**Background**

Small biology and water-testing laboratories incubate samples in 1.5 ml microtubes. Water baths evaporate, grow algae and wet the tube caps. These laboratories need a single block dry bath heater for the bench: one removable block with tube wells, held at a set temperature, with a digital display and a timer.

**Goals**

- Hold at least 24 standard 1.5 ml tubes.
- Work from 37 to 115 °C. At 37 °C the wells are within 1 °C of the setting, and the user can check this with a reference thermometer while the tubes are in place.
- Warm up from 20 to 115 °C within 20 minutes, also on low mains.
- Let the user take the block out for washing or swapping, even hot, without touching it and with a pull of at most 15 N. Anything needed for this stays with the heater.
- Keys work with gloves on, at 5 N or less.
- If the control fails, heating stops and stays off until a technician has looked at it.

**Constraints**

- Mains 230 V ±10%, 50 Hz, through a detachable cord with an IEC 60320 C13 connector. The switch breaks both poles. The 5 x 20 mm fuse is changed from outside.
- At most 220 mm wide, 325 mm deep and 110 mm high, without cord and tubes.
- At most 4.2 kg with the block.
- Rooms of 15 to 30 °C. All outer surfaces are wiped with 70% ethanol. A 50 ml spill on the top must not reach live parts.
- IEC 61010-1 and IEC 61010-2-010.
- 4,000 units a year. Making cost at most 120 euros each, and tooling at most 70,000 euros in all.

The designer's answer:

**What the heat has to do**

I design for a block at 130 °C, 15 K above the highest setting asked for. The block comes out at 0.80 kg and the plate that heats it at 0.35 kg, so together they store about 1.15 x 900 = 1,035 J/K. At 207 V a 100 W heater gives 81 W: 1,035 x 95 / 81 = 1,210 s, already over 20 minutes before any loss. A 200 W heater gives 162 W there and needs 10 minutes before losses. I take 200 W, which draws 0.87 A at 230 V behind a 2.5 A fuse.

**Block across, boards in front**

The block is 124 x 76 x 38 mm, with 7 x 4 wells at 18 mm pitch. It lies across the case. Turned lengthwise, with the same room before and behind it, its 160 x 100 mm hot plate would add 60 mm to a depth of 292 mm, and 352 mm breaks the limit.

The power board could go under the heater and shorten the case, but it would then sit about 22 mm below the hot tray. There is depth to spare, so it stands in front, 7 mm clear of the tray's edge. The base turns up behind the display as a steel wall and screens it from the heat.

The height adds up from the bench: feet 8, base 1.5, lower posts 30, tray 1, felt 10.5, heater mat 1.5, plate 8, block 38, and 1 mm by which the block lies below the top. That is 99.5 mm. Another 12 mm of height for felt would make 111.5 and miss the limit.

**A plate that stays while the block leaves**

A heater inside the block would need a plug that survives washing, so the heater stays in the case and the block rests on a flat plate by its own weight. Cartridge heaters would need a plate about 16 mm thick, which adds 0.35 kg and 30% to the warm-up. A 116 x 96 mm silicone mat bonded under an 8 mm aluminium plate is lighter and needs no heater bores.

The contact is dry, so the plate runs hotter than the block; I allow 15 K. The Pt100 probe sits in the plate's edge, and calibration at two points removes the offset. A 6 mm hole in the block takes the user's thermometer.

**Keeping 145 °C away from the steel top**

A 1 mm steel well joined to the top would carry 0.40 m x 0.001 m x 50 W/mK x 100 K / 0.0385 m = 52 W into the case. A 2.4 mm wall of glass-filled PPS carries less than 1 W and stands the plate's heat. This liner also does the locating. Its flange stands on four posts, the plate hangs under it on four hollow pillars, and its rim leads the cover's opening into place with 1 mm all round.

Two seals close the well. A sponge ring between flange and cover is squeezed from 5 to 3.7 mm. A solid silicone seal between liner and plate is squeezed from 3 to 2.4 mm, set by spigots that stand on the plate.

Under the mat, 12 mm glass felt is pressed to 10.5 mm by an earthed tray. Air enters and leaves by louvres in the sides and rear. Plain slots would let in liquid that runs down a side, so each louvre is a hood that stands out 5 mm and opens downward with a gap of 3.5 mm. A fan would add cost, and I leave it out.

**When the control fails**

A manual-reset cut-out on the plate, 145 °C within 5 K, lies in series with the heater. Its button is under the cover, so a technician must open the case.

With a trip at 155 °C, a fault at 253 V may take the mat to 228 °C once, on a bond good for 230 °C. The one I chose trips at 150 °C at the latest, and that becomes 228 - 5 = 223 °C. In warm-up to a setting of 130 °C I estimate up to 148 °C at the cut-out, which is above its lowest trip of 140 °C. So the control takes no setting above 115 °C, and the cut-out sees 148 - 15 = 133 °C.

**Lifting a hot block**

A knob on an 8 mm stainless rod screws into an M6 hole in the block and keeps the fingers at least 50 mm above it. In the exact middle, an M6 hole would leave 0.5 mm of wall to the wells on either side. I put it 9 mm along, between four wells, where 4.2 mm remains below the countersink. The lifter is stowed in the rear of the case, screwed into an aluminium holder on the base.

**A case without large moulds**

A moulded case would add two large moulds to those for the front, the liner and the knob. With the tooling limit at 4,000 a year, I fold base and cover from 1.5 mm steel, punched and louvred on a turret with standard tools. Steel also carries the earth connection. In 2 mm sheet they would weigh 0.6 kg more, and the product would reach 4.3 kg. The process asks for one bend radius, and for threads and earth seats masked from the powder.

The front is moulded in flame-retardant PC-ABS, because it has to lean, hold the control board and take the display. An embossed polyester film closes it over four bought key switches.

Block and plate are milled from bar, since both need flat faces. The tray is laser cut and folded, the rod turned, and the seals die-cut.

**Bought in**

The C14 inlet comes as one snap-in unit with two-pole switch and fuse drawer. The drawer is prised out from inside the socket, so the cord must be unplugged first. Mat, probe, cut-out, posts, feet, key switches and fasteners are also bought.

**Building it from the floor up**

1. Weld the earth studs to the base, clinch in the standoffs, coat it and add the feet.
2. Fit filter, film and control board to the front, and screw the front to the base.
3. Add power board with its signal lead, lower posts, lifter holder, tray, upper posts, the tray's earth lead and felt.
4. On the bench, join plate, mat, cut-out, probe, seal and liner. Set this on the posts and lay the sponge ring round the rim.
5. With the cover lying behind the base, snap in the inlet and connect the other leads.
6. Lower the cover over the liner's rim and drive six screws from below. Their 4 mm holes let the cover shift 0.5 mm each way before they are tightened.
7. Test earth and insulation, add labels and block, calibrate, then add the lifter.

**Check against the brief**

- Tubes: met, 28 where at least 24 are asked for.
- Range to 115 °C: parts are chosen for 130 °C; to be tested.
- Within 1 °C at 37 °C: to be tested. The probe reads the plate, so dirt or an uneven block shifts the result. Checking with the tubes in place: met, since the thermometer's hole lies between the wells.
- Warm-up: 10 minutes at 207 V before losses; to be tested.
- Block removal: about 8 N by weight; to be tested for rubbing in the well. The lifter pulls 9 mm off centre, so the fingers also hold about 70 N mm to keep the block level. Its shoulder bears on a ring only 0.2 mm wide round the countersink and may mark the block. The lifter stays with the heater, but the user has to reach behind the case for it.
- Keys: about 3 N estimated; to be tested.
- Display and timer: not shown yet. The front has the window and four keys, but the control's software, which has to run the timer, isn't in the model.
- Failed control: missed. The cut-out guards only the top of the range. Its margins are thin and have to be tested: 133 °C in warm-up against a lowest trip of 140 °C, and 223 °C at the mat against 230 °C. At a low setting, the samples overheat long before it trips, and closed tubes could burst. So a second cut-out, independent of the control, must stop the heating if the heater still draws power with the block well above the setting, and keep it off until a technician resets it. A hot block that cools to a lower setting must not trip it. I still have to work out its circuit, where its own probe sits, and how it learns the setting when the control can't be trusted. The model below has no second cut-out, and I can't release it until that is in.
- Mains cord, two-pole switch, outside fuse: met by the inlet unit.
- Size: met, 210 x 292 x 99.5 mm within 220 x 325 x 110 mm, knob and louvres included.
- Mass: met, 3.7 kg with the block, under the limit of 4.2 kg.
- Rooms of 15 to 30 °C: to be tested at both ends, and at 30 °C with the block at 115 °C for the heat at the boards.
- Ethanol: to be tested, above all on the PC-ABS front.
- 50 ml spill: to be tested. The top is sealed round the well, and the louvres' hoods lead liquid running down a side past the openings. The cooling has to be tested with them as well. The well has no drain and must be wiped out.
- IEC 61010: to be tested.
- Making cost and tooling: not costed. Before release I have to work out both for 4,000 a year, against 120 euros each and 70,000 euros in all. The folded case, the mat and the missing fan serve them.

design.py (build123d, millimetres) builds the pieces and their assembly, and ends with product, the parts list, where each made piece names the folder of its shop programs. Its other words: bodies: what moves as one, the first standing still; joins: how the copies of a body hold; joints: a tree, each at 0 in the pose drawn; after: joints that move first; holds_by: the pair that keeps a setting, or hand, or load; loose: taken away before the rest moves; flexible: thin and springy; stops: copies that meet at the end of a range; loops: pins that close a linkage; springs: their two ends; order: each copy with the way it comes from, and how far; show: about six seconds of the product at work; comes_out: pulls right out; along: threaded on before the wire is fixed; yearly: how many are made in a year; spec: the ratings, loads, sizes and flows of such a product; harnesses: wires and cables with their ends, holds and runs, cut to length. Part 1 of 2:

FILE: design.py
"""Single-block digital dry bath, 230 V 200 W. The rear faces -y, the controls +y."""
import math

from build123d import *


# Case
CASE_W, CASE_D, CASE_H = 200, 242, 90
SHEET, BEND_R = 1.5, 1.5
EDGE_R = BEND_R + SHEET
SEAM = 0.2
FOOT_H = 8
FLOOR = FOOT_H + SHEET
TOP = FLOOR + CASE_H
RETURN_W = 16.5  # flanges under the sides
BASE_W = 193
LOUVRE_L, LOUVRE_OUT, LOUVRE_H, LOUVRE_PITCH = 75, 5, 6.5, 11  # they open downward, so that liquid running down the case stays out
REAR_LOUVRES = [(-4, 36 + n * LOUVRE_PITCH) for n in range(4)]  # at the open edge, clear of the lifter's knob
SIDE_LOUVRES = [(y, 23 + n * LOUVRE_PITCH) for y in (94, 178) for n in range(6)]  # alike on the -x side
CASE_SCREWS = [(x, y) for x in (-90, 90) for y in (16, 113, 210)]
FEET = [(x, y) for x in (-74, 74) for y in (28, 222)]
COLLAR_H = 1.3  # drawn collars, tapped M3
CLEAR_M3, CASE_HOLE = 3.6, 4
WALL_W, WALL_TOP = 160, 94  # the base's front wall screens the display from the heat
CABLE_WINDOW, CABLE_WINDOW_Z = (56, 24), 43
BRIDGE, BRIDGES, WALL_BRIDGE = (18, 4, 3), [(-76, 66), (-76, 176), (-65, 166)], (12, 68)  # for cable ties
BASE_STUD, COVER_STUD, HEATER_STUD, SHIELD_EARTH = (-26, 12), (-74, 83), (-46, 24), (-28, -56.5)  # earth

# Block and well
WELL_Y, OPENING, OPENING_R = 114, (132, 84), 2
BLOCK_L, BLOCK_W, BLOCK_R, BLOCK_EDGE = 124, 76, 1.5, 0.5
BLOCK_H = 38
BORE_D, BORE_PITCH, BORE_COUNT = 11, 18, (7, 4)  # tube 1.5 hole
BORE_STRAIGHT, BORE_CONE, BORE_BLEND, BORE_TIP_D, BORE_DEPTH = 13.5, 11, 3, 5, 31  # the foot follows the tube's cone
LIFT_HOLE, GAUGE_HOLE, GAUGE_D = (-9, 0), (-27, 0), 6
LIFT_THREAD, LIFT_DRILL, GAUGE_DEPTH = 12, 16, 28
BAY, BAY_R, BAY_DRAFT, LEAD_IN, DRAFT = (126, 78), 1.7, 0.5, 0.6, 1
RIM, RIM_LEAD_IN, LINER_SUNK, BLOCK_SUNK = (130, 82), 0.5, 0.5, 1
LINER_WALL, FLANGE, FLANGE_T, EAR_W = 2.4, (162, 94), 3.8, 14
PILLAR_D, PILLAR_BORE, PILLAR_FLOOR, SPIGOT_D = 11.6, 7.6, 4.5, 7
SEAL_W, SEAL_T, SEAL_SEAT, SEAL_BULGE, SEAL_EYE = 5, 3, 2.4, 0.3, SPIGOT_D - 0.2
GASKET_W, GASKET_T = 5, 5

# Heater
VOLTS, WATTS, HOTTEST = 230, 200, 130  # parts are chosen for a block at 130 C; the control's settings end at 115 C
PLATE_LEAD, MAT_LEAD = 15, 48  # K by which the plate runs above the block, and the mat above the plate
PLATE_L, PLATE_W, PLATE_T = 160, 100, 8
PLATE_SCREWS = [(x, y) for x in (-74.5, 74.5) for y in (-36, 36)]
MAT, MAT_T, MAT_LEADS = (116, 96), 1.5, (-67, 18)
CUTOUT_AT, CUTOUT_PITCH, CUTOUT_TABS = (-71, -10), 24, 12
CUTOUT_SCREWS = [(CUTOUT_AT[0], CUTOUT_AT[1] + s * CUTOUT_PITCH / 2) for s in (-1, 1)]
PROBE_D, PROBE_L, PROBE_DEPTH, PROBE_X, PROBE_TAB, PROBE_TAB_T = 3, 35, 28, 30, 8, 0.8
PLATE_EARTH_X, EDGE_THREAD = -63, 10
POSTS = [(x, y) for x in (-45, 45) for y in (-58, 58)]
LOWER_POST, UPPER_POST = 30, 50
SHIELD_W, SHIELD_L, SHIELD_T, SHIELD_RIM, SHIELD_R = 120, 126, 1, 6, 3
PAD, PAD_T, PAD_R = (MAT[0], PLATE_W), 12, 3
SHIELD_Z = FLOOR + LOWER_POST
BED = TOP - BLOCK_SUNK - BLOCK_H

# Block lifter, stowed in the rear
LIFTER_Z, LIFTER_HOLE = 18, 11  # the hole lies behind the knob
KNOB_D, KNOB_T, KNOB_LOBES, LOBE_R, KNOB_TURN, DISH_D, DISH_DEPTH = 30, 7, 10, 5.5, -7, 19, 1
KNOB_H, HUB_D, KNOB_OUT = 15, 14, 16
ROD_D, ROD_GRIP, ROD_THREAD, ROD_GROOVE, ROD_NECK, ROD_EDGE = 8, 11, 9, 1.5, 4.6, 0.3
HOLDER, HOLDER_Y, HOLDER_BORE, HOLDER_DEPTH, HOLDER_LEAD_IN = (25, 56, 15), 4, 8.5, 45, 1.5
HOLDER_SCREWS, HOLDER_THREAD = [(-8.5, 26), (8.5, 48)], 6
DRILL_CONE = math.tan(math.radians(90 - 118 / 2))
SEAT_Y = HOLDER_Y + HOLDER_DEPTH + ((HOLDER_BORE - ROD_D) / 2 + ROD_EDGE) * DRILL_CONE
ROD_L = SEAT_Y + KNOB_OUT - KNOB_H + ROD_GRIP

# Mains inlet: IEC 60320 C14
INLET_AT, INLET_FACE, INLET_T, INLET_CUT, INLET_DEEP = (-74, 43.5), (31.5, 50.5), 2.5, (27.5, 47.5), 24
SOCKET_Y, FUSE_Y, ROCKER_Y, ROCKER_TILT, TAB_L = -13.5, 0.5, 14.5, 10, 8
PINS = {"L": (7, SOCKET_Y + 2), "N": (-7, SOCKET_Y + 2), "E": (0, SOCKET_Y - 2)}
TAB_X, TAB_Y, TAB_W, TAB_T = 5, 4, 4.8, 0.8
POLES = {"L in": (TAB_X, ROCKER_Y - TAB_Y), "L out": (-TAB_X, ROCKER_Y - TAB_Y), "N in": (TAB_X, ROCKER_Y + TAB_Y), "N out": (-TAB_X, ROCKER_Y + TAB_Y)}

# The inlet's switch: in each pole a sprung plunger tips a blade over centre. Depths are from the rocker's pivot
POLE_Y, PIVOT_D, PIVOT_L, ROCKER_PLAY = (-3.5, 3.5), 1.6, 13.5, 0.1
ROCKER_WELL, STEM_WELL, BLADE_WELL = (16.6, 11.4, 4.3), (12, 4, 11.4), (12, 1.4, 16)
STEM_D, STEM_L, PLUNGER_D, PLUNGER_L, NECK_D, NECK_L = 3.6, 8, 2.2, 6, 1, 1.6
SPRING_WIRE, SPRING_COILS, SPRING_RATE, SPRING_FREE, SPRING_FITTED = 0.3, 9, 1.3, 7.5, 5
FULCRUM, BLADE_H, BLADE_W, BLADE_ARM, BLADE_T, FORK_D, FORK_H = 14, 4.5, 3.8, (5.6, 1.6), 1.2, 2.25, 0.5
CONTACT_DEPTH = FULCRUM + BLADE_ARM[1] / 2
BLADE_TILT = math.degrees(math.asin(FULCRUM * math.sin(math.radians(ROCKER_TILT)) / BLADE_H)) - ROCKER_TILT
NOSE_DEPTH = BLADE_H * math.sin(math.radians(BLADE_TILT)) / math.sin(math.radians(ROCKER_TILT))

# Front
BEZEL_WALL, BEZEL_DRAFT, BEZEL_CORNER = 3, 1, 8
LIP, LIP_PLAY = 3, 0.5
BEZEL_TOP_Y, BEZEL_SLOPE = 252, 11
POD, POD_R, POD_EDGE, POD_Y, POD_Z, POD_SLOPE = (184, 70), 10, 2.5, 267.5, 50, 15  # its face
OVERLAY, OVERLAY_R, FILM = (170, 58), 6, 0.28
WINDOW, WINDOW_R, FILTER, FILTER_R, FILTER_T, DISPLAY_UP = (114, 22), 1, (120, 28), 2, 0.5, 12
KEYS, KEY_UP, KEY_D, KEY_H, KEY_HOLE, KEY_PLAY = [-42, -14, 14, 42], -14, 12, 0.4, 20, 0.1
BEZEL_BOSSES = [(x, z) for x in (-75, 75) for z in (33, 88)]
BOSS_D, BOARD_BOSS, PILOT_D, PILOT_DEPTH = 6.4, (7.4, 5.4), 2.4, 9

# Boards
PCB_T, PCB_R, PCB_HOLE = 1.6, 2, 3.2
CONTROL_PCB = (140, 56)
CONTROL_HOLES = [(-65, 12), (65, 12), (-28, -23), (28, -23)]
SWITCH_LEGS, SWITCH_H, SWITCH_TRAVEL = (6.5, 4.5), 11, 0.25
CONTROL_DEPTH = FILM - KEY_H + KEY_PLAY + SWITCH_H
POWER_PCB, POWER_AT, STANDOFF, CLINCH_D = (104, 48), (-8, 208), 8, 4.2
POWER_HOLES = [(x, y) for x in (-47, 47) for y in (-19, 19)]
LUG_T, WASHER_T, LOCK_M3, LOCK_M4, NUT_H, STUD_FOOT = 0.8, 0.5, 0.8, 0.9, 3.2, 1

LABEL_T, LABEL_R, RATING_LABEL, ADDRESS_LABEL, WARNING_LABEL = 0.1, 1.5, (55, 45), (51, 25), (33, 16)

UP, DOWN = (Align.CENTER, Align.CENTER, Align.MIN), (Align.CENTER, Align.CENTER, Align.MAX)
REAR, FRONT = Plane.XZ, Plane((0, CASE_D, 0), (-1, 0, 0), (0, 1, 0))
HOT = Pos(0, WELL_Y, BED)
INLET = REAR.location * Pos(*INLET_AT)
PIVOT = Pos(0, ROCKER_Y, INLET_T)
POWER = Pos(*POWER_AT, FOOT_H + STANDOFF)
OVER = Rot(180, 0, 0)


def leaning(y, z, slope):
    """A face of the front that leans back by slope."""
    return Plane((0, y, z), (-1, 0, 0), (0, math.cos(math.radians(slope)), math.sin(math.radians(slope))))


PANEL = leaning(POD_Y, POD_Z, POD_SLOPE)
CONTROL = PANEL.offset(-CONTROL_DEPTH - PCB_T).location


def make_cover():
    """One blank; the two rear corners are welded and dressed, and their fill is left out"""
    side_z = FLOOR + CASE_H / 2
    with BuildPart() as cover:
        with BuildSketch(REAR.offset(-EDGE_R)):
            with Locations((0, side_z)):
                RectangleRounded(CASE_W, CASE_H, EDGE_R)
                RectangleRounded(CASE_W - 2 * SHEET, CASE_H - 2 * SHEET, BEND_R, mode=Mode.SUBTRACT)
            with Locations((0, FLOOR)):
                Rectangle(CASE_W - 2 * RETURN_W, 4 * SHEET, mode=Mode.SUBTRACT)
        extrude(amount=-(CASE_D - SEAM - EDGE_R))
        with Locations(*[(s * (CASE_W - SHEET) / 2, SHEET + SEAM, side_z) for s in (-1, 1)]):  # the sides close on the rear
            Box(SHEET, EDGE_R, CASE_H - 2 * EDGE_R, align=(Align.CENTER, Align.MIN, Align.CENTER))
        with BuildSketch(Plane.YZ):
            with Locations((EDGE_R, TOP - EDGE_R)):
                Circle(EDGE_R)
                Circle(BEND_R, mode=Mode.SUBTRACT)
                Rectangle(EDGE_R, EDGE_R, align=(Align.MAX, Align.MIN), mode=Mode.INTERSECT)
        extrude(amount=CASE_W / 2 - EDGE_R, both=True)
        with BuildSketch(REAR) as rear:
            with Locations((0, FLOOR)):
                Rectangle(CASE_W, CASE_H - EDGE_R, align=(Align.CENTER, Align.MIN))
            fillet(rear.vertices().group_by(Axis.Y)[0], EDGE_R)
            with Locations(INLET_AT):
                RectangleRounded(*INLET_CUT, 2, mode=Mode.SUBTRACT)
            with Locations((0, LIFTER_Z)):
                Circle(LIFTER_HOLE / 2, mode=Mode.SUBTRACT)
        extrude(amount=-SHEET)
        louvres = [Pos(x, 0, z) * Rot(0, 0, 180) for x, z in REAR_LOUVRES]
        louvres += [Pos(s * CASE_W / 2, y, z) * Rot(0, 0, -90 * s) for s in (-1, 1) for y, z in SIDE_LOUVRES]
        for out, mode in ((0, Mode.ADD), (-SHEET, Mode.SUBTRACT)):  # each hood is pressed out of the sheet and cut along its lower edge
            with Locations(*[at * Pos(0, out) for at in louvres]):
                Wedge(LOUVRE_L, LOUVRE_OUT, LOUVRE_H, LOUVRE_OUT, 0, LOUVRE_L - LOUVRE_OUT, LOUVRE_H - LOUVRE_OUT,
                      align=(Align.CENTER, Align.MIN, Align.MIN), mode=mode)
        with BuildSketch(Plane.XY.offset(TOP)), Locations((0, WELL_Y)):
            RectangleRounded(*OPENING, OPENING_R)
        extrude(amount=-SHEET, mode=Mode.SUBTRACT)
        with Locations(*[(x, y, FLOOR) for x, y in CASE_SCREWS]):
            Cylinder((3 + SHEET) / 2, SHEET + COLLAR_H, align=UP)
            Cylinder(1.5, SHEET + COLLAR_H, align=UP, mode=Mode.SUBTRACT)  # M3
    return cover.part


def make_base():
    long, wide, high = BRIDGE
    wall = REAR.offset(SHEET - CASE_D)
    with BuildPart() as base:
        with BuildSketch(Plane.XY.offset(FOOT_H)):
            Rectangle(BASE_W, CASE_D - EDGE_R, align=(Align.CENTER, Align.MIN))
            with Locations(*CASE_SCREWS):
                Circle(CASE_HOLE / 2, mode=Mode.SUBTRACT)
            with Locations((0, HOLDER_Y)), Locations(*HOLDER_SCREWS):
                Circle(CLEAR_M3 / 2, mode=Mode.SUBTRACT)
            with Locations((0, WELL_Y)), Locations(*POSTS):
                Circle(CLEAR_M3 / 2, mode=Mode.SUBTRACT)
            with Locations(POWER_AT), Locations(*POWER_HOLES):
                Circle(CLINCH_D / 2, mode=Mode.SUBTRACT)
        extrude(amount=SHEET)
        with BuildSketch(Plane.YZ):
            with Locations((CASE_D - EDGE_R, FOOT_H + EDGE_R)):
                Circle(EDGE_R)
                Circle(BEND_R, mode=Mode.SUBTRACT)
                Rectangle(EDGE_R, EDGE_R, align=(Align.MIN, Align.MAX), mode=Mode.INTERSECT)
            with Locations((CASE_D, FOOT_H + EDGE_R)):
                Rectangle(SHEET, WALL_TOP - FOOT_H - EDGE_R, align=(Align.MAX, Align.MIN))
        extrude(amount=WALL_W / 2, both=True)
        with BuildSketch(FRONT):
            with Locations(*BEZEL_BOSSES):
                Circle(CLEAR_M3 / 2)
            with Locations((0, CABLE_WINDOW_Z)):
                SlotOverall(*CABLE_WINDOW)
        extrude(amount=-SHEET, mode=Mode.SUBTRACT)
        for across in [Plane((x, y, FLOOR), (0, 1, 0), (1, 0, 0)) for x, y in BRIDGES] + [Plane(wall.from_local_coords(WALL_BRIDGE), (1, 0, 0), (0, 0, -1))]:
            with BuildSketch(across):
                Trapezoid(long, high, 45, align=(Align.CENTER, Align.MIN))
            extrude(amount=wide / 2, both=True)
            with BuildSketch(across), Locations((0, -SHEET)):
                Trapezoid(long, high, 45, align=(Align.CENTER, Align.MIN))
            extrude(amount=wide / 2, both=True, mode=Mode.SUBTRACT)
        with Locations(*[(x, y, FOOT_H) for x, y in FEET]):
            Cylinder((3 + SHEET) / 2, SHEET + COLLAR_H, align=UP)
            Cylinder(1.5, SHEET + COLLAR_H, align=UP, mode=Mode.SUBTRACT)  # M3
    return base.part


def make_shield():
    """An earthed tray that presses the insulation against the heater mat"""
    t = SHIELD_T
    with BuildPart() as shield:
        with BuildSketch(Plane.XZ):
            RectangleRounded(SHIELD_W, 4 * SHIELD_RIM, 2 * t, align=(Align.CENTER, Align.MIN))
            with Locations((0, t)):
                RectangleRounded(SHIELD_W - 2 * t, 4 * SHIELD_RIM, t, align=(Align.CENTER, Align.MIN), mode=Mode.SUBTRACT)
            Rectangle(SHIELD_W, 2 * SHIELD_RIM, mode=Mode.INTERSECT)
        extrude(amount=SHIELD_L / 2, both=True)
        fillet(shield.edges().filter_by(Axis.X).group_by(Axis.Z)[-1], SHIELD_R)
        with Locations(*POSTS):
            Hole(CLEAR_M3 / 2)
        with Locations(SHIELD_EARTH):
            Hole(CLINCH_D / 2)
    return shield.part


def make_holder():
    """Its bore leads the stowed lifter to an M6 thread, and the rod's shoulder seats in the drill's cone"""
    r, long = HOLDER_BORE / 2, HOLDER[1]
    with BuildPart() as holder:
        Box(*HOLDER, align=(Align.CENTER, Align.MIN, Align.MIN))
        with BuildSketch(Plane.XY.offset(LIFTER_Z - FLOOR)):
            Polygon((0, 0), (r + HOLDER_LEAD_IN, 0), (r, HOLDER_LEAD_IN), (r, HOLDER_DEPTH), (3, HOLDER_DEPTH + (r - 3) * DRILL_CONE), (3, long), (0, long), align=None)
        revolve(axis=Axis((0, 0, LIFTER_Z - FLOOR), (0, 1, 0)), mode=Mode.SUBTRACT)
        with Locations(*HOLDER_SCREWS):
            Cylinder(1.5, HOLDER_THREAD, align=UP, mode=Mode.SUBTRACT)  # M3
            Cylinder(1.25, HOLDER_THREAD + 2, align=UP, mode=Mode.SUBTRACT)
    return holder.part


PROBE = Plane((PROBE_X, PLATE_W / 2, -PLATE_T / 2), (-1, 0, 0), (0, 1, 0)).location
PLATE_EARTH = Plane.XZ.offset(PLATE_W / 2).location * Pos(PLATE_EARTH_X, -PLATE_T / 2)


def make_hot_plate():
    with BuildPart() as plate:
        Box(PLATE_L, PLATE_W, PLATE_T, align=DOWN)
        with Locations(*PLATE_SCREWS, *CUTOUT_SCREWS):
            Hole(1.5)  # M3
        with Locations(PROBE):
            Cylinder(PROBE_D / 2 + 0.05, PROBE_DEPTH, align=DOWN, mode=Mode.SUBTRACT)
        with Locations(PROBE * Pos(PROBE_TAB, 0), PLATE_EARTH):
            Cylinder(1.5, EDGE_THREAD, align=DOWN, mode=Mode.SUBTRACT)  # M3
            Cylinder(1.25, EDGE_THREAD + 2, align=DOWN, mode=Mode.SUBTRACT)
    return plate.part


def grown(size, by):
    return [side + 2 * by for side in size]


LINER_H = TOP - LINER_SUNK - BED
FLANGE_Z = SHIELD_Z + SHIELD_T + UPPER_POST - BED
LEDGE = FLANGE_Z + FLANGE_T
BAY_FOOT = grown(BAY, -(LINER_H - LEAD_IN - SEAL_SEAT) * math.tan(math.radians(BAY_DRAFT)))
SEAL, SEAL_HOLE = (FLANGE[0], BAY_FOOT[1] + 2 * SEAL_W), grown(BAY_FOOT, SEAL_BULGE)


def make_liner():
    """The flange stands on the posts and carries the gasket, the rim leads
    the cover's opening on, and the hot plate hangs on four hollow pillars, whose spigots set the seal's squeeze."""
    with BuildPart() as liner:
        with BuildSketch(Plane.XY.offset(SEAL_SEAT)):
            RectangleRounded(*grown(BAY_FOOT, LINER_WALL), BAY_R + LINER_WALL)
            with Locations(*PLATE_SCREWS):
                Circle(PILLAR_D / 2)
            with GridLocations(0, 2 * PLATE_SCREWS[-1][1], 1, 2):
                Rectangle(2 * PLATE_SCREWS[-1][0], 1.6)
        extrude(amount=FLANGE_Z - SEAL_SEAT, taper=-BAY_DRAFT)
        with BuildSketch(Plane.XY.offset(FLANGE_Z)):
            RectangleRounded(*FLANGE, 3)
            with GridLocations(2 * POSTS[-1][0], 0, 2, 1):
                RectangleRounded(EAR_W + 6, 2 * POSTS[-1][1] + EAR_W - 2, 4)
        extrude(amount=FLANGE_T, taper=DRAFT)
        with BuildSketch(Plane.XY.offset(LEDGE)):
            RectangleRounded(*RIM, OPENING_R)
        extrude(amount=LINER_H - LEDGE, taper=DRAFT)
        chamfer(liner.faces().sort_by(Axis.Z)[-1].edges(), RIM_LEAD_IN)
        for x, y in POSTS:  # a gusset on each side of the posts
            for side in (-1, 1):
                root = math.copysign(BAY[1] / 2 + LINER_WALL - 1.2, y)
                with BuildSketch(Plane.XY.offset(FLANGE_Z)), Locations((x + side * EAR_W / 2, (root + y) / 2)):
                    Rectangle(2.2, abs(y - root))
                with BuildSketch(Plane.XY.offset(FLANGE_Z - 16)), Locations((x + side * EAR_W / 2, root)):
                    Rectangle(1.6, 1)
                loft()
        with BuildSketch(Plane.XY.offset(SEAL_SEAT)):
            RectangleRounded(*BAY_FOOT, BAY_R)
        bay = extrude(amount=LINER_H - LEAD_IN - SEAL_SEAT, taper=-BAY_DRAFT, mode=Mode.SUBTRACT)
        extrude(bay.faces().sort_by(Axis.Z)[-1], LEAD_IN, taper=-40, mode=Mode.SUBTRACT)
        with Locations(*PLATE_SCREWS):
            Cylinder(SPIGOT_D / 2, SEAL_SEAT, align=UP)
            Hole(CLEAR_M3 / 2 + 0.1)
            with Locations((0, 0, PILLAR_FLOOR)):
                Cone(PILLAR_BORE / 2, PILLAR_BORE / 2 + 0.3, LEDGE - PILLAR_FLOOR, align=UP, mode=Mode.SUBTRACT)
        with Locations(*POSTS):
            Hole(CLEAR_M3 / 2)
    return liner.part


def make_well_seal():
    """Solid silicone, 40 Shore A, held by the liner's spigots and squeezed by a fifth"""
    with BuildPart() as seal:
        with BuildSketch():
            RectangleRounded(*SEAL, SEAL_W)
            RectangleRounded(*SEAL_HOLE, BAY_R, mode=Mode.SUBTRACT)
            with Locations(*PLATE_SCREWS):
                Circle(SEAL_EYE / 2, mode=Mode.SUBTRACT)
        extrude(amount=SEAL_T)
    return seal.part


def make_gasket():
    """Lies round the liner's rim, and the cover squeezes it by a quarter, so that spills stay on top"""
    with BuildPart() as gasket:
        with BuildSketch():
            RectangleRounded(*grown(RIM, GASKET_W), OPENING_R + GASKET_W)
            RectangleRounded(*RIM, OPENING_R, mode=Mode.SUBTRACT)
        extrude(amount=GASKET_T)
    return gasket.part


CONE = math.radians(BORE_CONE)
BLEND_DEPTH = BORE_STRAIGHT + (BORE_D / 2 - BORE_BLEND / math.cos(CONE)) / math.tan(CONE)


def make_block():
    r, tip = BORE_D / 2, BORE_TIP_D / 2
    touch = (BORE_BLEND * math.cos(CONE), -BLEND_DEPTH - BORE_BLEND * math.sin(CONE))
    neck = (tip, -BLEND_DEPTH - math.sqrt(BORE_BLEND ** 2 - tip ** 2))
    with BuildPart() as bore:
        with BuildSketch(Plane.XZ):
            with BuildLine():
                Polyline(neck, (tip, tip * math.tan(math.radians(20)) - BORE_DEPTH), (0, -BORE_DEPTH), (0, 0),
                         (r + BLOCK_EDGE, 0), (r, -BLOCK_EDGE), (r, -BORE_STRAIGHT), touch)
                RadiusArc(touch, neck, BORE_BLEND)
            make_face()
        revolve(axis=Axis.Z)
    with BuildPart() as block:
        with BuildSketch():
            RectangleRounded(BLOCK_L, BLOCK_W, BLOCK_R)
        extrude(amount=BLOCK_H)
        chamfer(block.edges().group_by(Axis.Z)[0] + block.edges().group_by(Axis.Z)[-1], BLOCK_EDGE)
        with Locations((0, 0, BLOCK_H)):
            with GridLocations(BORE_PITCH, BORE_PITCH, *BORE_COUNT):
                add(bore.part, mode=Mode.SUBTRACT)
            with Locations(LIFT_HOLE):
                CounterSinkHole(3, 3 + BLOCK_EDGE, LIFT_THREAD, 90)  # M6
                Hole(2.5, LIFT_DRILL)
            with Locations(GAUGE_HOLE):
                Hole(GAUGE_D / 2, GAUGE_DEPTH)  # for a reference thermometer
    return block.part


def make_lifter_rod():
    """The shoulder lies on z = 0, the M6 tip below it; the knob is moulded on the knurled, grooved end."""
    r, low, high = ROD_D / 2, ROD_L - (ROD_GRIP + ROD_GROOVE) / 2, ROD_L - (ROD_GRIP - ROD_GROOVE) / 2
    with BuildPart() as rod:
        with BuildSketch(Plane.XZ):
            Polygon((0, -ROD_THREAD), (2.3, -ROD_THREAD), (3, 0.7 - ROD_THREAD), (3, -ROD_GROOVE), (ROD_NECK / 2, -ROD_GROOVE), (ROD_NECK / 2, 0),
                    (r - ROD_EDGE, 0), (r, ROD_EDGE), (r, low), (r - 0.5, low), (r - 0.5, high), (r, high), (r, ROD_L), (0, ROD_L), align=None)
        revolve(axis=Axis.Z)
    return rod.part


def make_lifter_knob():
    """The hub's end lies on z = 0."""
    under, ball = KNOB_H - KNOB_T, (DISH_D ** 2 / 4 + DISH_DEPTH ** 2) / (2 * DISH_DEPTH)
    with BuildPart() as knob:
        with BuildSketch(Plane.XY.offset(under)) as lobes:
            Circle(KNOB_D / 2 - LOBE_R)
            with PolarLocations(KNOB_D / 2 - LOBE_R, KNOB_LOBES, 90):
                Circle(LOBE_R)
            fillet([v for v in lobes.vertices() if Vector(v).length < KNOB_D / 2 - 1], 0.8)
        extrude(amount=KNOB_T, taper=DRAFT)
        fillet(knob.faces().sort_by(Axis.Z)[-1].edges(), 0.6)
        with Locations((0, 0, KNOB_H - DISH_DEPTH + ball)):
            Sphere(ball, rotation=(90, 0, 0), mode=Mode.SUBTRACT)
        with Locations((0, 0, under)):
            Cone(12.3, 12.1, KNOB_T - 3, align=UP, mode=Mode.SUBTRACT)  # cored from behind
        Cone(HUB_D / 2 - 0.3, HUB_D / 2, KNOB_H - 3, align=UP)
        fillet(knob.edges().filter_by(GeomType.CIRCLE).filter_by_position(Axis.Z, KNOB_H - 3.1, KNOB_H - 2.9), 1)
        with Locations((0, 0, ROD_GRIP - ROD_L)):
            add(make_lifter_rod(), mode=Mode.SUBTRACT)
    return knob.part


def bezel_form(inset):
    """The front's outside, or with inset the room in it: a leaning shell with a raised control pod."""
    with BuildPart() as shell:
        with BuildSketch(FRONT), Locations((0, (TOP + FOOT_H) / 2)):
            Rectangle(CASE_W - 2 * inset, TOP - FOOT_H - 2 * inset)
        extrude(amount=40, taper=BEZEL_DRAFT)
        split(bisect_by=leaning(BEZEL_TOP_Y, TOP, BEZEL_SLOPE).offset(-inset), keep=Keep.BOTTOM)
        fillet(shell.faces().sort_by(Axis.Y)[-1].edges().sort_by(SortBy.LENGTH)[:2], BEZEL_CORNER - inset)
        rims = shell.faces().sort_by(Axis.Z)[0].edges() + shell.faces().sort_by(Axis.Z)[-1].edges()
        fillet([e for e in rims if e.center().Y > CASE_D + 0.1], max(EDGE_R - inset, 1))
    with BuildPart() as pod:
        with BuildSketch(FRONT), Locations((0, POD_Z)):
            RectangleRounded(POD[0] - 2 * inset, POD[1] - 2 * inset, POD_R - inset)
        extrude(amount=40, taper=BEZEL_DRAFT)
        split(bisect_by=PANEL.offset(-inset), keep=Keep.BOTTOM)
        fillet(pod.faces().sort_by(Axis.Y)[-1].edges(), max(POD_EDGE - inset, 1))
    with BuildPart() as form:
        add(shell.part)
        add(pod.part)
        fillet(form.edges(Select.NEW), 1.5)
    return form.part


BOARD_BOSSES = [CONTROL * Pos(x, y, PCB_T) for x, y in CONTROL_HOLES]


def make_bezel(drilled=True):
    """The board's bosses end parallel to the panel, and their pilot holes are drilled square to it"""
    bosses = [FRONT.location * Pos(x, z) for x, z in BEZEL_BOSSES]
    with BuildPart() as posts:
        with BuildSketch(FRONT), Locations(*[(-at.position.X, at.position.Z + 1) for at in BOARD_BOSSES]):
            SlotOverall(*BOARD_BOSS, 90)
        extrude(amount=40, taper=-BEZEL_DRAFT / 2)
        split(bisect_by=PANEL.offset(-CONTROL_DEPTH))
        with Locations(*bosses):
            Cone(BOSS_D / 2, BOSS_D / 2 + 0.5, 40, align=UP)
        add(bezel_form(BEZEL_WALL - 1), mode=Mode.INTERSECT)
    with BuildPart() as bezel:
        add(bezel_form(0))
        with BuildSketch(FRONT):  # the lip goes into the cover
            with Locations((0, (TOP + FOOT_H) / 2)):
                RectangleRounded(CASE_W - 2 * (SHEET + LIP_PLAY), TOP - FOOT_H - 2 * (SHEET + LIP_PLAY), BEND_R)
                RectangleRounded(CASE_W - 2 * BEZEL_WALL, TOP - FOOT_H - 2 * BEZEL_WALL, 1, mode=Mode.SUBTRACT)
            Rectangle(CASE_W, 2 * (FLOOR + 10), mode=Mode.SUBTRACT)
        extrude(amount=-LIP)
        add(bezel_form(BEZEL_WALL), mode=Mode.SUBTRACT)
        add(posts.part)
        with Locations(*bosses, *(BOARD_BOSSES if drilled else [])):
            Cylinder(PILOT_D / 2, PILOT_DEPTH, align=UP, mode=Mode.SUBTRACT)
        with Locations(*[at * Pos(0, 0, PILOT_DEPTH + 2) for at in bosses if at.position.Z < POD_Z]):
            Cone(1.6, 2.1, 30, align=UP, mode=Mode.SUBTRACT)  # the long bosses are cored from under the overlay
        with BuildSketch(PANEL.offset(-FILM)):
            RectangleRounded(OVERLAY[0] + 1, OVERLAY[1] + 1, OVERLAY_R)
        extrude(amount=2, dir=(0, 1, 0), mode=Mode.SUBTRACT)
        with BuildSketch(PANEL.offset(-FILM - FILTER_T)), Locations((0, DISPLAY_UP)):
            RectangleRounded(FILTER[0] + 1, FILTER[1] + 1, FILTER_R)
        extrude(amount=2, dir=(0, 1, 0), mode=Mode.SUBTRACT)
        with BuildSketch(PANEL):
            with Locations((0, DISPLAY_UP)):
                RectangleRounded(*WINDOW, WINDOW_R)
            with Locations(*[(x, KEY_UP) for x in KEYS]):
                Circle(KEY_HOLE / 2)
        extrude(amount=BEZEL_WALL + 1, dir=(0, -1, 0), mode=Mode.SUBTRACT)
    return bezel.part


def make_overlay():
    """It seals the front: the keys are embossed in it, and are free of adhesive over the bezel's holes"""
    with BuildPart() as overlay:
        with BuildSketch():
            RectangleRounded(*OVERLAY, OVERLAY_R)
            with Locations((0, DISPLAY_UP)):
                RectangleRounded(*WINDOW, WINDOW_R, mode=Mode.SUBTRACT)
        extrude(amount=FILM)
        for z, mode in ((FILM, Mode.ADD), (0, Mode.SUBTRACT)):
            with Locations(*[(x, KEY_UP, z) for x in KEYS]):
                Cone(KEY_D / 2 + KEY_H, KEY_D / 2, KEY_H, align=UP, mode=mode)
    return overlay.part


def flat(size, thick, r):
    with BuildPart() as piece:
        with BuildSketch():
            RectangleRounded(*size, r)
        extrude(amount=thick)
    return piece.part


def make_filter():
    return flat(FILTER, FILTER_T, FILTER_R)


def make_insulation():
    return flat(PAD, PAD_T, PAD_R)


def make_label(size):
    return flat(size, LABEL_T, LABEL_R)


def bare_board(size, holes):
    with BuildPart() as board:
        add(flat(size, PCB_T, PCB_R))
        with Locations(*holes):
            Hole(PCB_HOLE / 2)
    return board.part


def make_power_board():
    return bare_board(POWER_PCB, POWER_HOLES)


def make_control_board():
    with BuildPart() as board:
        add(bare_board(CONTROL_PCB, CONTROL_HOLES))
        with Locations(*[(x, KEY_UP) for x in KEYS]), GridLocations(*SWITCH_LEGS, 2, 2):
            Hole(0.55)
    return board.part


# Bought parts

def make_inlet():
    with BuildPart() as inlet:
        add(flat(INLET_FACE, INLET_T, 3))
        fillet(inlet.faces().sort_by(Axis.Z)[-1].edges(), 0.8)
        with BuildSketch():
            RectangleRounded(INLET_CUT[0] - 0.4, INLET_CUT[1] - 0.4, 2.3)
        extrude(amount=-INLET_DEEP)
        with BuildSketch(Plane.XZ):  # snaps behind the panel
            Polygon((INLET_CUT[0] / 2 - 0.5, -SHEET - 0.1), (INLET_CUT[0] / 2 - 0.5, -SHEET - 7), (INLET_CUT[0] / 2 + 1, -SHEET - 0.1), align=None)
            mirror(about=Plane.YZ)
        extrude(amount=4, both=True)
        with BuildSketch(Plane.XY.offset(INLET_T)) as socket:
            with Locations((0, SOCKET_Y)):
                Polygon((12.3, 8.3), (-12.3, 8.3), (-12.3, -3.3), (-7.3, -8.3), (7.3, -8.3), (12.3, -3.3), align=None)
            fillet(socket.vertices(), 2)
        extrude(amount=-16.5, mode=Mode.SUBTRACT)
        with Locations(PIVOT):
            add(flat((21, 15), 1.2, 0.6))  # the switch's frame
            Box(*ROCKER_WELL[:2], 2 * ROCKER_WELL[2], mode=Mode.SUBTRACT)  # its floor takes the finger's push once the blades have landed
            Cylinder((PIVOT_D + ROCKER_PLAY) / 2, PIVOT_L + 2 * ROCKER_PLAY, rotation=(90, 0, 0), mode=Mode.SUBTRACT)
            with Locations(*[(0, y) for y in POLE_Y]):
                Box(*STEM_WELL, align=DOWN, mode=Mode.SUBTRACT)
                Box(*BLADE_WELL, align=DOWN, mode=Mode.SUBTRACT)
                with Locations((-TAB_X, 0, -CONTACT_DEPTH)):
                    Box(TAB_T, BLADE_WELL[1], BLADE_WELL[2] - CONTACT_DEPTH, align=DOWN)  # the open blade rests here
        with Locations((0, FUSE_Y, INLET_T)):
            Box(24.8, 8.6, 28, mode=Mode.SUBTRACT)
        with Locations((0, FUSE_Y - 5, INLET_T)):
            Box(6.4, 2, 6, mode=Mode.SUBTRACT)  # the drawer is prised out from inside the socket
        add(make_inlet_contacts(), mode=Mode.SUBTRACT)
    return inlet.part


def make_inlet_contacts():
    with BuildPart() as contacts:
        for name, at in PINS.items():
            with Locations((*at, 2 - INLET_DEEP)):
                Box(2, 4, INLET_DEEP - (1 if name == "E" else 4), align=UP)
        with Locations((0, 0, 2 - INLET_DEEP)), Locations(*PINS.values(), *POLES.values()):
            Box(TAB_T, TAB_W, TAB_L + 2, align=DOWN)
        root = INLET_T + INLET_DEEP - 2
        with Locations(PIVOT * Pos(0, 0, -root)), GridLocations(0, 2 * TAB_Y, 1, 2):  # each pole's fixed contact and fulcrum
            with Locations((TAB_X, 0)):
                Box(TAB_T, TAB_W, root - CONTACT_DEPTH, align=UP)
            with Locations((-TAB_X / 2, 0)):
                Box(TAB_X + TAB_T, TAB_W, TAB_T, align=UP)
            Box(TAB_T, TAB_W, root - FULCRUM, align=UP)
            with Locations((0, 0, root - FULCRUM)):
                Cylinder(TAB_T / 2, TAB_W, rotation=(90, 0, 0))
    return contacts.part


def make_rocker():
    with BuildPart() as rocker:
        with BuildSketch(Plane.XZ):
            with BuildLine():
                Polyline((-7.8, 3.6), (-7.4, -3), (7.4, -3), (7.8, 3.6))
                SagittaArc((7.8, 3.6), (-7.8, 3.6), 0.8)
            make_face()
        extrude(amount=5.55, both=True)
        Cylinder(PIVOT_D / 2, PIVOT_L, rotation=(90, 0, 0))  # the pivots take the springs' thrust
        with Locations(*[(0, y, -STEM_L) for y in POLE_Y]):  # a hollow stem for each spring and plunger
            Cylinder(STEM_D / 2, STEM_L, align=UP)
            Cylinder((PLUNGER_D + ROCKER_PLAY) / 2, STEM_L - NOSE_DEPTH + PLUNGER_L + SPRING_FITTED, align=UP, mode=Mode.SUBTRACT)
    return rocker.part


def make_plunger():
    """The centre of its round nose is the origin"""
    with BuildPart() as plunger:
        Sphere(PLUNGER_D / 2)
        Cylinder(NECK_D / 2, NECK_L, align=UP)
        with Locations((0, 0, NECK_L)):
            Cylinder(PLUNGER_D / 2, PLUNGER_L - NECK_L, align=UP)
    return plunger.part


def make_contact_blade():
    """It rocks about the origin: its notch stands on the fulcrum, and its fork takes the plunger's nose"""
    with BuildPart() as blade:
        with BuildSketch(Plane.XZ):
            Rectangle(*BLADE_ARM, BLADE_TILT, align=(Align.MIN, Align.CENTER))
            mirror(about=Plane.YZ)
            Rectangle(BLADE_W, BLADE_H + FORK_H, align=(Align.CENTER, Align.MIN))
            with Locations((0, TAB_T / math.sqrt(2))):
                Rectangle(BLADE_W, BLADE_W, 45, align=Align.MAX, mode=Mode.SUBTRACT)
            with Locations((0, BLADE_H - PLUNGER_D / 2)):
                Circle(FORK_D / 2, align=(Align.CENTER, Align.MIN), mode=Mode.SUBTRACT)
        extrude(amount=BLADE_T / 2, both=True)
    return blade.part


def make_fuse_drawer():
    with BuildPart() as drawer:
        Box(24.6, 8.4, 13.9, align=DOWN)
        with Locations((0, -4.7)):
            Box(6, 1.6, 1.5, align=DOWN)
        with Locations((0, 0, -9)):
            Cylinder(2.6, 20.4, rotation=(0, 90, 0), mode=Mode.SUBTRACT)
            Box(20.4, 5, 4.6, align=(Align.CENTER, Align.MIN, Align.CENTER), mode=Mode.SUBTRACT)
    return drawer.part


def make_fuse():
    with BuildPart() as fuse:
        Cylinder(2.4, 20)
        with Locations((0, 0, -7.5), (0, 0, 7.5)):
            Cylinder(2.6, 5)
    return fuse.part


def make_heater_mat():
    with BuildPart() as mat:
        Box(*MAT, MAT_T, align=DOWN)
        with Locations(MAT_LEADS):
            Box(-2 * MAT_LEADS[0] - MAT[0], 14, 5, align=DOWN)  # the leads are potted here
    return mat.part


def make_probe():
    with BuildPart() as probe:
        with Locations((0, 0, -PROBE_DEPTH)):
            Cylinder(PROBE_D / 2, PROBE_L, align=UP)
        with BuildSketch():
            with Locations((PROBE_TAB / 2, 0)):
                SlotCenterToCenter(PROBE_TAB, 6.5)
            with Locations((PROBE_TAB, 0)):
                Circle(1.7, mode=Mode.SUBTRACT)
        extrude(amount=PROBE_TAB_T)
    return probe.part


def make_cutout():
    with BuildPart() as cutout:
        Cylinder(8.1, 1.5, align=UP)
        Cylinder(7.5, 13, align=UP)
        Cylinder(1.75, 18, align=UP)  # reset button
        with BuildSketch():
            SlotOverall(CUTOUT_PITCH + 8, 8)
            with GridLocations(CUTOUT_PITCH, 0, 2, 1):
                Circle(1.7, mode=Mode.SUBTRACT)
        extrude(amount=0.9)
        with BuildSketch(Plane.XY.offset(1.5)):  # the bracket's ring lies on the cap's brim
            Circle(9.7)
            Rectangle(17.4, 20, mode=Mode.INTERSECT)
        extrude(amount=0.8)
        with Locations((0, 0, 13)), GridLocations(0, CUTOUT_TABS, 1, 2):
            Box(6.3, 0.8, 9, align=UP)
    return cutout.part


def make_switch_body():
    with BuildPart() as body:
        Box(6, 6, 3.5, align=UP)
        with Locations((0, 0, 1.3)), GridLocations(*SWITCH_LEGS, 2, 2):
            Box(0.6, 0.7, 4.8, align=DOWN)
        with Locations((0, 0, 2.2)):
            Cylinder(1.85, 2, align=UP, mode=Mode.SUBTRACT)
    return body.part


def make_switch_button():
    with BuildPart() as button:
        with Locations((0, 0, SWITCH_H)):
            Cylinder(1.75, SWITCH_H - 2.7, align=DOWN)
    return button.part


def make_foot():
    with BuildPart() as foot:
        Cone(6.25, 7.5, FOOT_H, align=UP)
        fillet(foot.edges().sort_by(Axis.Z)[0], 0.9)
        Cylinder(3.4, FOOT_H - 2.2, align=UP, mode=Mode.SUBTRACT)
        Hole(1.65)
    return foot.part


def make_post(long, deep, stud=0):
    """Hexagon standoff M3, tapped at the top, and tapped or with a stud at the foot."""
    af, pitch = 5.5, 0.5
    with BuildPart() as post:
        Cylinder(0.59 * af, long, align=UP)
        chamfer(post.edges().filter_by(GeomType.CIRCLE), 0.08 * af)
        with BuildSketch():
            RegularPolygon(af / 2, 6, major_radius=False, rotation=30)
        extrude(amount=long, mode=Mode.INTERSECT)
        with Locations((0, 0, long)):
            Cylinder(1.5, deep, align=DOWN, mode=Mode.SUBTRACT)
        if stud:
            Cylinder(1.5 - 0.65 * pitch, 1.5 * pitch, align=DOWN)
            with Locations((0, 0, -1.5 * pitch)):
                Cylinder(1.5, stud - 1.5 * pitch, align=DOWN)
            chamfer(post.edges().group_by(Axis.Z)[0], 0.6 * pitch)
        else:
            Cylinder(1.5, deep, align=UP, mode=Mode.SUBTRACT)
    return post.part


def make_nut():
    with BuildPart() as nut:
        with BuildSketch():
            RegularPolygon(3.5, 6, major_radius=False)
            Circle(2, mode=Mode.SUBTRACT)
        extrude(amount=NUT_H)
    return nut.part


def make_clinch_nut():
    with BuildPart() as nut:
        Cylinder(3.15, 1.5, align=UP)
        Cylinder(CLINCH_D / 2, 0.9, align=DOWN)
        Hole(1.5)  # M3
    return nut.part


def ring(d, high, bore):
    return Cylinder(d / 2, high, align=UP) - Cylinder(bore / 2, high, align=UP)


def screw(d, long, head, high):
    """Pan head, cross recess."""
    with BuildPart() as part:
        Cylinder(head / 2, high, align=UP)
        fillet(part.edges().sort_by(Axis.Z)[-1], high / 2)
        Cylinder(d / 2, long, align=DOWN)
        with Locations((0, 0, high)), PolarLocations(0, 2, angular_range=180):
            Box(d, d / 5, high / 2, align=DOWN, mode=Mode.SUBTRACT)
    return part.part


def point(place, *at):
    return list((place * Pos(*at)).position)


def thread(male, d, pitch, start, end):
    return {"male": male, "d": d, "pitch": pitch, "from": start, "to": end}

ROD = REAR.location * Pos(0, LIFTER_Z, -SEAT_Y)
CUTOUT = HOT * Pos(*CUTOUT_AT, -PLATE_T) * OVER * Rot(0, 0, 90)
STUDS = [Pos(*BASE_STUD, FLOOR), REAR.location * Pos(*COVER_STUD, -SHEET) * OVER, Pos(*HEATER_STUD, FLOOR)]
SHIELD = Pos(0, WELL_Y, SHIELD_Z)
SHIELD_LUG = SHIELD * Pos(*SHIELD_EARTH, SHIELD_T)
SWITCHES = [CONTROL * Pos(x, KEY_UP, PCB_T) for x in KEYS]
ROCKER = INLET * PIVOT * Rot(0, ROCKER_TILT, 0)
PLUNGERS = [ROCKER * Pos(0, y, -NOSE_DEPTH) for y in POLE_Y]
BLADES = [INLET * PIVOT * Pos(0, y, -FULCRUM) * Rot(0, -BLADE_TILT, 0) for y in POLE_Y]
# Each earth ring has a lock washer and a nut of its own. The incoming earth lies lowest on the cover's stud.
RINGS = [STUDS[stud] * Pos(0, 0, STUD_FOOT + level * (LUG_T + LOCK_M4 + NUT_H)) for stud, level in ((0, 0), (1, 0), (1, 1), (2, 0), (2, 1))]

if __name__ == "__main__":
    m3, m3_long, tapping = screw(3, 6, 5.6, 2.4), screw(3, 10, 5.6, 2.4), screw(2.9, 9.5, 5.5, 2.4)
    lower_post, upper_post = make_post(LOWER_POST, 8), make_post(UPPER_POST, 8, stud=6)
    stud = Cylinder(2.75, STUD_FOOT, align=UP) + Cylinder(2, 12, align=UP)
    foot, switch_body, switch_button = make_foot(), make_switch_body(), make_switch_button()
    assembly = Compound(children=[
        Pos() * make_base(),  # Base-1
        Pos() * make_cover(),  # Cover-1
        Pos() * make_bezel(),  # Bezel-1
        PANEL.offset(-FILM).location * make_overlay(),  # Overlay-1
        PANEL.offset(-FILM - FILTER_T).location * Pos(0, DISPLAY_UP) * make_filter(),  # Display filter-1
        CONTROL * make_control_board(),  # Control board-1
        *[at * switch_body for at in SWITCHES],  # Key switch
        *[at * switch_button for at in SWITCHES],  # Switch button
        *[CONTROL * Pos(x, y) * OVER * tapping for x, y in CONTROL_HOLES],  # Control screw
        *[REAR.location * Pos(x, z, SHEET - CASE_D) * tapping for x, z in BEZEL_BOSSES],  # Bezel screw
        POWER * make_power_board(),  # Power board-1
        *[POWER * Pos(x, y, -STANDOFF) * ring(CLINCH_D, STANDOFF, 3) for x, y in POWER_HOLES],  # Standoff
        *[POWER * Pos(x, y, PCB_T) * m3 for x, y in POWER_HOLES],  # Board screw
        *[Pos(x, WELL_Y + y, FLOOR) * lower_post for x, y in POSTS],  # Lower post
        *[Pos(x, WELL_Y + y, FOOT_H) * OVER * m3 for x, y in POSTS],  # Post screw
        SHIELD * make_shield(),  # Heat shield-1
        SHIELD * Pos(*SHIELD_EARTH) * OVER * make_clinch_nut(),  # Shield nut-1
        SHIELD_LUG * Pos(0, 0, LUG_T) * ring(6.2, LOCK_M3, 3.1),  # Shield lock washer-1
        SHIELD_LUG * Pos(0, 0, LUG_T + LOCK_M3) * m3,  # Shield earth screw-1
        Pos(0, HOLDER_Y, FLOOR) * make_holder(),  # Lifter holder-1
        *[Pos(x, HOLDER_Y + y, FOOT_H) * OVER * m3 for x, y in HOLDER_SCREWS],  # Holder screw
        *[SHIELD * Pos(x, y, SHIELD_T) * upper_post for x, y in POSTS],  # Upper post
        SHIELD * Pos(0, 0, SHIELD_T) * make_insulation(),  # Insulation-1
        HOT * make_hot_plate(),  # Hot plate-1
        HOT * Pos(0, 0, -PLATE_T) * make_heater_mat(),  # Heater mat-1
        CUTOUT * make_cutout(),  # Thermal cut-out-1
        *[HOT * Pos(x, y, -PLATE_T - 0.9) * OVER * m3 for x, y in CUTOUT_SCREWS],  # Cut-out screw
        HOT * PROBE * make_probe(),  # Temperature sensor-1
        HOT * PROBE * Pos(PROBE_TAB, 0, PROBE_TAB_T) * m3_long,  # Sensor screw-1
        HOT * PLATE_EARTH * Pos(0, 0, LUG_T) * ring(6.2, LOCK_M3, 3.1),  # Plate lock washer-1
        HOT * PLATE_EARTH * Pos(0, 0, LUG_T + LOCK_M3) * m3_long,  # Plate earth screw-1
        HOT * make_well_seal(),  # Well seal-1
        HOT * make_liner(),  # Well liner-1
        HOT * Pos(0, 0, LEDGE) * make_gasket(),  # Top gasket-1
        *[HOT * Pos(x, y, PILLAR_FLOOR) * ring(7, WASHER_T, 3.2) for x, y in PLATE_SCREWS],  # Plate washer
        *[HOT * Pos(x, y, PILLAR_FLOOR + WASHER_T) * m3_long for x, y in PLATE_SCREWS],  # Plate screw
        *[HOT * Pos(x, y, LEDGE) * ring(7, WASHER_T, 3.2) for x, y in POSTS],  # Liner washer
        *[HOT * Pos(x, y, LEDGE + WASHER_T) * m3_long for x, y in POSTS],  # Liner screw
        HOT * make_block(),  # Block-1
        ROD * make_lifter_rod(),  # Lifter rod-1
        ROD * Pos(0, 0, ROD_L - ROD_GRIP) * Rot(0, 0, KNOB_TURN) * make_lifter_knob(),  # Lifter knob-1
        INLET * make_inlet(),  # Mains inlet-1
        INLET * make_inlet_contacts(),  # Inlet contacts-1
        ROCKER * make_rocker(),  # Rocker-1
        *[at * Pos(0, 0, PLUNGER_L) * ring(PLUNGER_D, SPRING_FITTED, PLUNGER_D - 2 * SPRING_WIRE) for at in PLUNGERS],  # Rocker spring
        *[at * make_plunger() for at in PLUNGERS],  # Rocker plunger
        *[at * make_contact_blade() for at in BLADES],  # Contact blade
        INLET * Pos(0, FUSE_Y, INLET_T) * make_fuse_drawer(),  # Fuse drawer-1
        INLET * Pos(0, FUSE_Y, INLET_T - 9) * Rot(0, 90, 0) * make_fuse(),  # Fuse-1
        *[at * stud for at in STUDS],  # Earth stud
        *[at * Pos(0, 0, LUG_T) * ring(7.6, LOCK_M4, 4.1) for at in RINGS],  # Lock washer
        *[at * Pos(0, 0, LUG_T + LOCK_M4) * make_nut() for at in RINGS],  # Earth nut
        *[Pos(x, y) * foot for x, y in FEET],  # Foot
        *[Pos(x, y, FOOT_H - 2.2) * OVER * m3 for x, y in FEET],  # Foot screw
        *[Pos(x, y, FOOT_H) * OVER * m3 for x, y in CASE_SCREWS],  # Case screw
        REAR.location * Pos(69.5, 72) * make_label(RATING_LABEL),  # Rating label-1
        Plane.YZ.offset(CASE_W / 2).location * Pos(28, 82.5) * make_label(ADDRESS_LABEL),  # Address label-1
        Pos(0, 181, TOP) * make_label(WARNING_LABEL),  # Warning label-1
    ])


def copies(name, count=4):
    return [f"{name}-{n + 1}" for n in range(count)]


GREY = "#9aa0a2 paint"
INLET_UNIT = ("IEC appliance inlet with two-pole switch and fuse drawer, C14, 10 A 250 V, snap-in, 1.5 mm, "
              f"with rocker springs of wire {SPRING_WIRE}, free length {SPRING_FREE}, {SPRING_COILS} active coils, {SPRING_RATE} N/mm")
KEY_UNIT = "tactile switch 6 x 6 x 11, through-hole, 1.6 N"
ABOVE, BELOW, BEHIND, BEFORE, RIGHT, LEFT = [0, 0, 1], [0, 0, -1], [0, -1, 0], [0, 1, 0], [1, 0, 0], [-1, 0, 0]
OUTWARD, INWARD = list(PANEL.z_dir), list(-PANEL.z_dir)
LIVE, NEUTRAL, EARTH, AMPS = "AWG20 brown silicone", "AWG20 blue silicone", "0.75 mm2 green-yellow silicone", round(WATTS / VOLTS, 1)


def tabs(*places):
    """Receptacles on the inlet's tabs."""
    pins = {str(n): point(INLET, *at, -INLET_DEEP - TAB_L / 2) for n, at in enumerate(places, 1)}
    return {"on": "Inlet contacts-1", "by": "spade 4.8", "at": [sum(c) / len(c) for c in zip(*pins.values())], "out": BEFORE, "pins": pins}


def tie(x, y):
    return {"tie": "Base-1", "at": [x, y, FLOOR + BRIDGE[2] + 2], "along": BEFORE}


def lug(copy, size, place, out):
    """A ring terminal on its seat."""
    return {"on": copy, "by": f"ring M{size}", "at": list(place.position), "out": out, "row": list(Plane(place).z_dir)}


def earth_nut(n, way):
    return [{"put": [f"{name}-{n}"], "from": way, "travel": 15} for name in ("Lock washer", "Earth nut")]


def earth_lead(name, after, start, way, end):
    return {"name": name, "after": after, "ends": {"start": start, "end": end}, "runs": [["start", *way, "end"]], "wires": [["PE", "start.1", "end.1", EARTH]]}


product = {
    "name": "Single-block digital dry bath",
    "yearly": 4000,
    "pieces": {
        "Base": {"folder": "base", "material": "steel DC01", "finish": GREY},  # coated with its standoffs clinched in; threads and earth studs are masked
        "Cover": {"folder": "cover", "material": "steel DC01", "finish": GREY},  # threads, earth stud and the seat of the inlet are masked
        "Bezel": {"folder": "bezel", "material": "PC-ABS V0", "finish": "#d4d5d2 plastic"},
        "Overlay": {"folder": "overlay", "material": "PET", "finish": "#4a5158 plastic", "flexible": True},
        "Display filter": {"folder": "display_filter", "material": "PC", "finish": "clear"},
        "Control board": {"folder": "control_board", "material": "FR4", "finish": "green"},
        "Power board": {"folder": "power_board", "material": "FR4", "finish": "green"},
        "Heat shield": {"folder": "heat_shield", "material": "galvanised steel DX51D", "finish": "zinc steel"},
        "Insulation": {"folder": "insulation", "material": "felt", "finish": "grey felt"},  # E-glass needle felt, 550 C, in a glass-cloth cover
        "Hot plate": {"folder": "hot_plate", "material": "aluminium 6061-T6", "finish": "anodised aluminium"},  # threads and the earth ring's seat are masked
        "Well seal": {"folder": "well_seal", "material": "silicone", "finish": "black rubber"},
        "Top gasket": {"folder": "top_gasket", "material": "foam", "finish": "black rubber"},  # soft closed-cell silicone sponge, 200 C
        "Well liner": {"folder": "well_liner", "material": "PPS-GF40", "finish": "#2a2930 plastic"},
        "Block": {"folder": "block", "material": "aluminium 6061-T6", "finish": "#5f565c anodised aluminium"},
        "Lifter rod": {"folder": "lifter_rod", "material": "stainless steel 303", "finish": "stainless steel",
                       "threads": [thread(True, 6, 1, [0, 0, -ROD_GROOVE], [0, 0, -ROD_THREAD])]},
        "Lifter holder": {"folder": "lifter_holder", "material": "aluminium 6061-T6", "finish": "aluminium", "threads": [
            thread(False, 6, 1, [0, HOLDER_DEPTH + 0.75, LIFTER_Z - FLOOR], [0, HOLDER[1], LIFTER_Z - FLOOR])]},
        "Lifter knob": {"folder": "lifter_knob", "material": "PA6-GF30", "finish": "#34333b plastic"},
        "Rating label": {"folder": "rating_label", "material": "PET", "finish": "white plastic"},
        "Address label": {"folder": "address_label", "material": "PET", "finish": "white plastic"},
        "Warning label": {"folder": "warning_label", "material": "PET", "finish": "#e0b820 plastic"},
        "Mains inlet": {"bought": INLET_UNIT, "material": "pa6", "finish": "#34333b plastic", "grams": 20},
        "Inlet contacts": {"bought": INLET_UNIT, "material": "brass", "finish": "nickel", "grams": 8},
        "Rocker": {"bought": INLET_UNIT, "material": "pc", "finish": "#2a2a30 plastic", "grams": 1.5},
        "Rocker spring": {"bought": INLET_UNIT, "material": "spring steel", "finish": "steel", "grams": 0.04},
        "Rocker plunger": {"bought": INLET_UNIT, "material": "pa66", "finish": "white plastic", "grams": 0.03},
        "Contact blade": {"bought": INLET_UNIT, "material": "brass", "finish": "silver", "grams": 0.3},
        "Fuse drawer": {"bought": INLET_UNIT, "material": "pa6", "finish": "#34333b plastic", "grams": 2},
        "Fuse": {"bought": "fuse 5 x 20, F 2.5 A 250 V", "material": "glass", "finish": "nickel", "grams": 1},
        "Heater mat": {"bought": "silicone heater mat 116 x 96, 230 V 200 W, with leads", "material": "silicone", "finish": "#b5472a rubber", "grams": 29},
        "Thermal cut-out": {"bought": "manual-reset thermal cut-out, ceramic snap-disc with fixed bracket, latches open at 145 C within 5 K, 250 V 10 A", "material": "steatite ceramic", "finish": "white ceramic", "grams": 8},
        "Temperature sensor": {"bought": "Pt100 probe 3 x 35 with M3 fixing tab, class A, 250 C, PTFE leads", "material": "stainless steel 304", "finish": "stainless steel", "grams": 1.9},  # in thermal paste
        "Key switch": {"bought": KEY_UNIT, "material": "pa6", "finish": "black plastic", "grams": 0.25},
        "Switch button": {"bought": KEY_UNIT, "material": "pom", "finish": "grey plastic", "grams": 0.1},
        "Foot": {"bought": "screw-on rubber foot 15 x 8 for M3, with steel washer inside", "material": "rubber", "finish": "black rubber", "grams": 1.6},
        "Lower post": {"bought": "hexagon standoff M3 x 30, female-female, 5.5 across flats, brass", "material": "brass", "finish": "brass", "grams": 5.9,
                       "threads": [thread(False, 3, 0.5, [0, 0, 0], [0, 0, 8]), thread(False, 3, 0.5, [0, 0, LOWER_POST], [0, 0, LOWER_POST - 8])]},
        "Upper post": {"bought": "male-female hexagon standoff M3 x 50 + 6, 5.5 across flats, brass", "material": "brass", "finish": "brass", "grams": 11,
                       "threads": [thread(True, 3, 0.5, [0, 0, -0.75], [0, 0, -6]), thread(False, 3, 0.5, [0, 0, UPPER_POST], [0, 0, UPPER_POST - 8])]},
        "Earth stud": {"bought": "weld stud M4 x 12, ISO 13918 PT, steel 4.8, copper plated", "material": "mild steel S235", "finish": "copper plated steel", "grams": 1,
                       "threads": [thread(True, 4, 0.7, [0, 0, 2], [0, 0, 12])]},
        "Lock washer": {"bought": "spring lock washer M4, DIN 127 B, 4.1 x 7.6 x 0.9", "material": "zinc steel", "finish": "zinc steel", "grams": 0.2},
        **{f"{name} lock washer": {"bought": "spring lock washer M3, DIN 127 B, 3.1 x 6.2 x 0.8", "material": "zinc steel", "finish": "zinc steel", "grams": 0.1}
           for name in ("Plate", "Shield")},
        "Earth nut": {"bought": "ISO4032 M4"},
        "Standoff": {"bought": "STANDOFF M3x8"},
        "Shield nut": {"bought": "CLINCH M3"},
        **{f"{name} washer": {"bought": "ISO7089 M3"} for name in ("Plate", "Liner")},
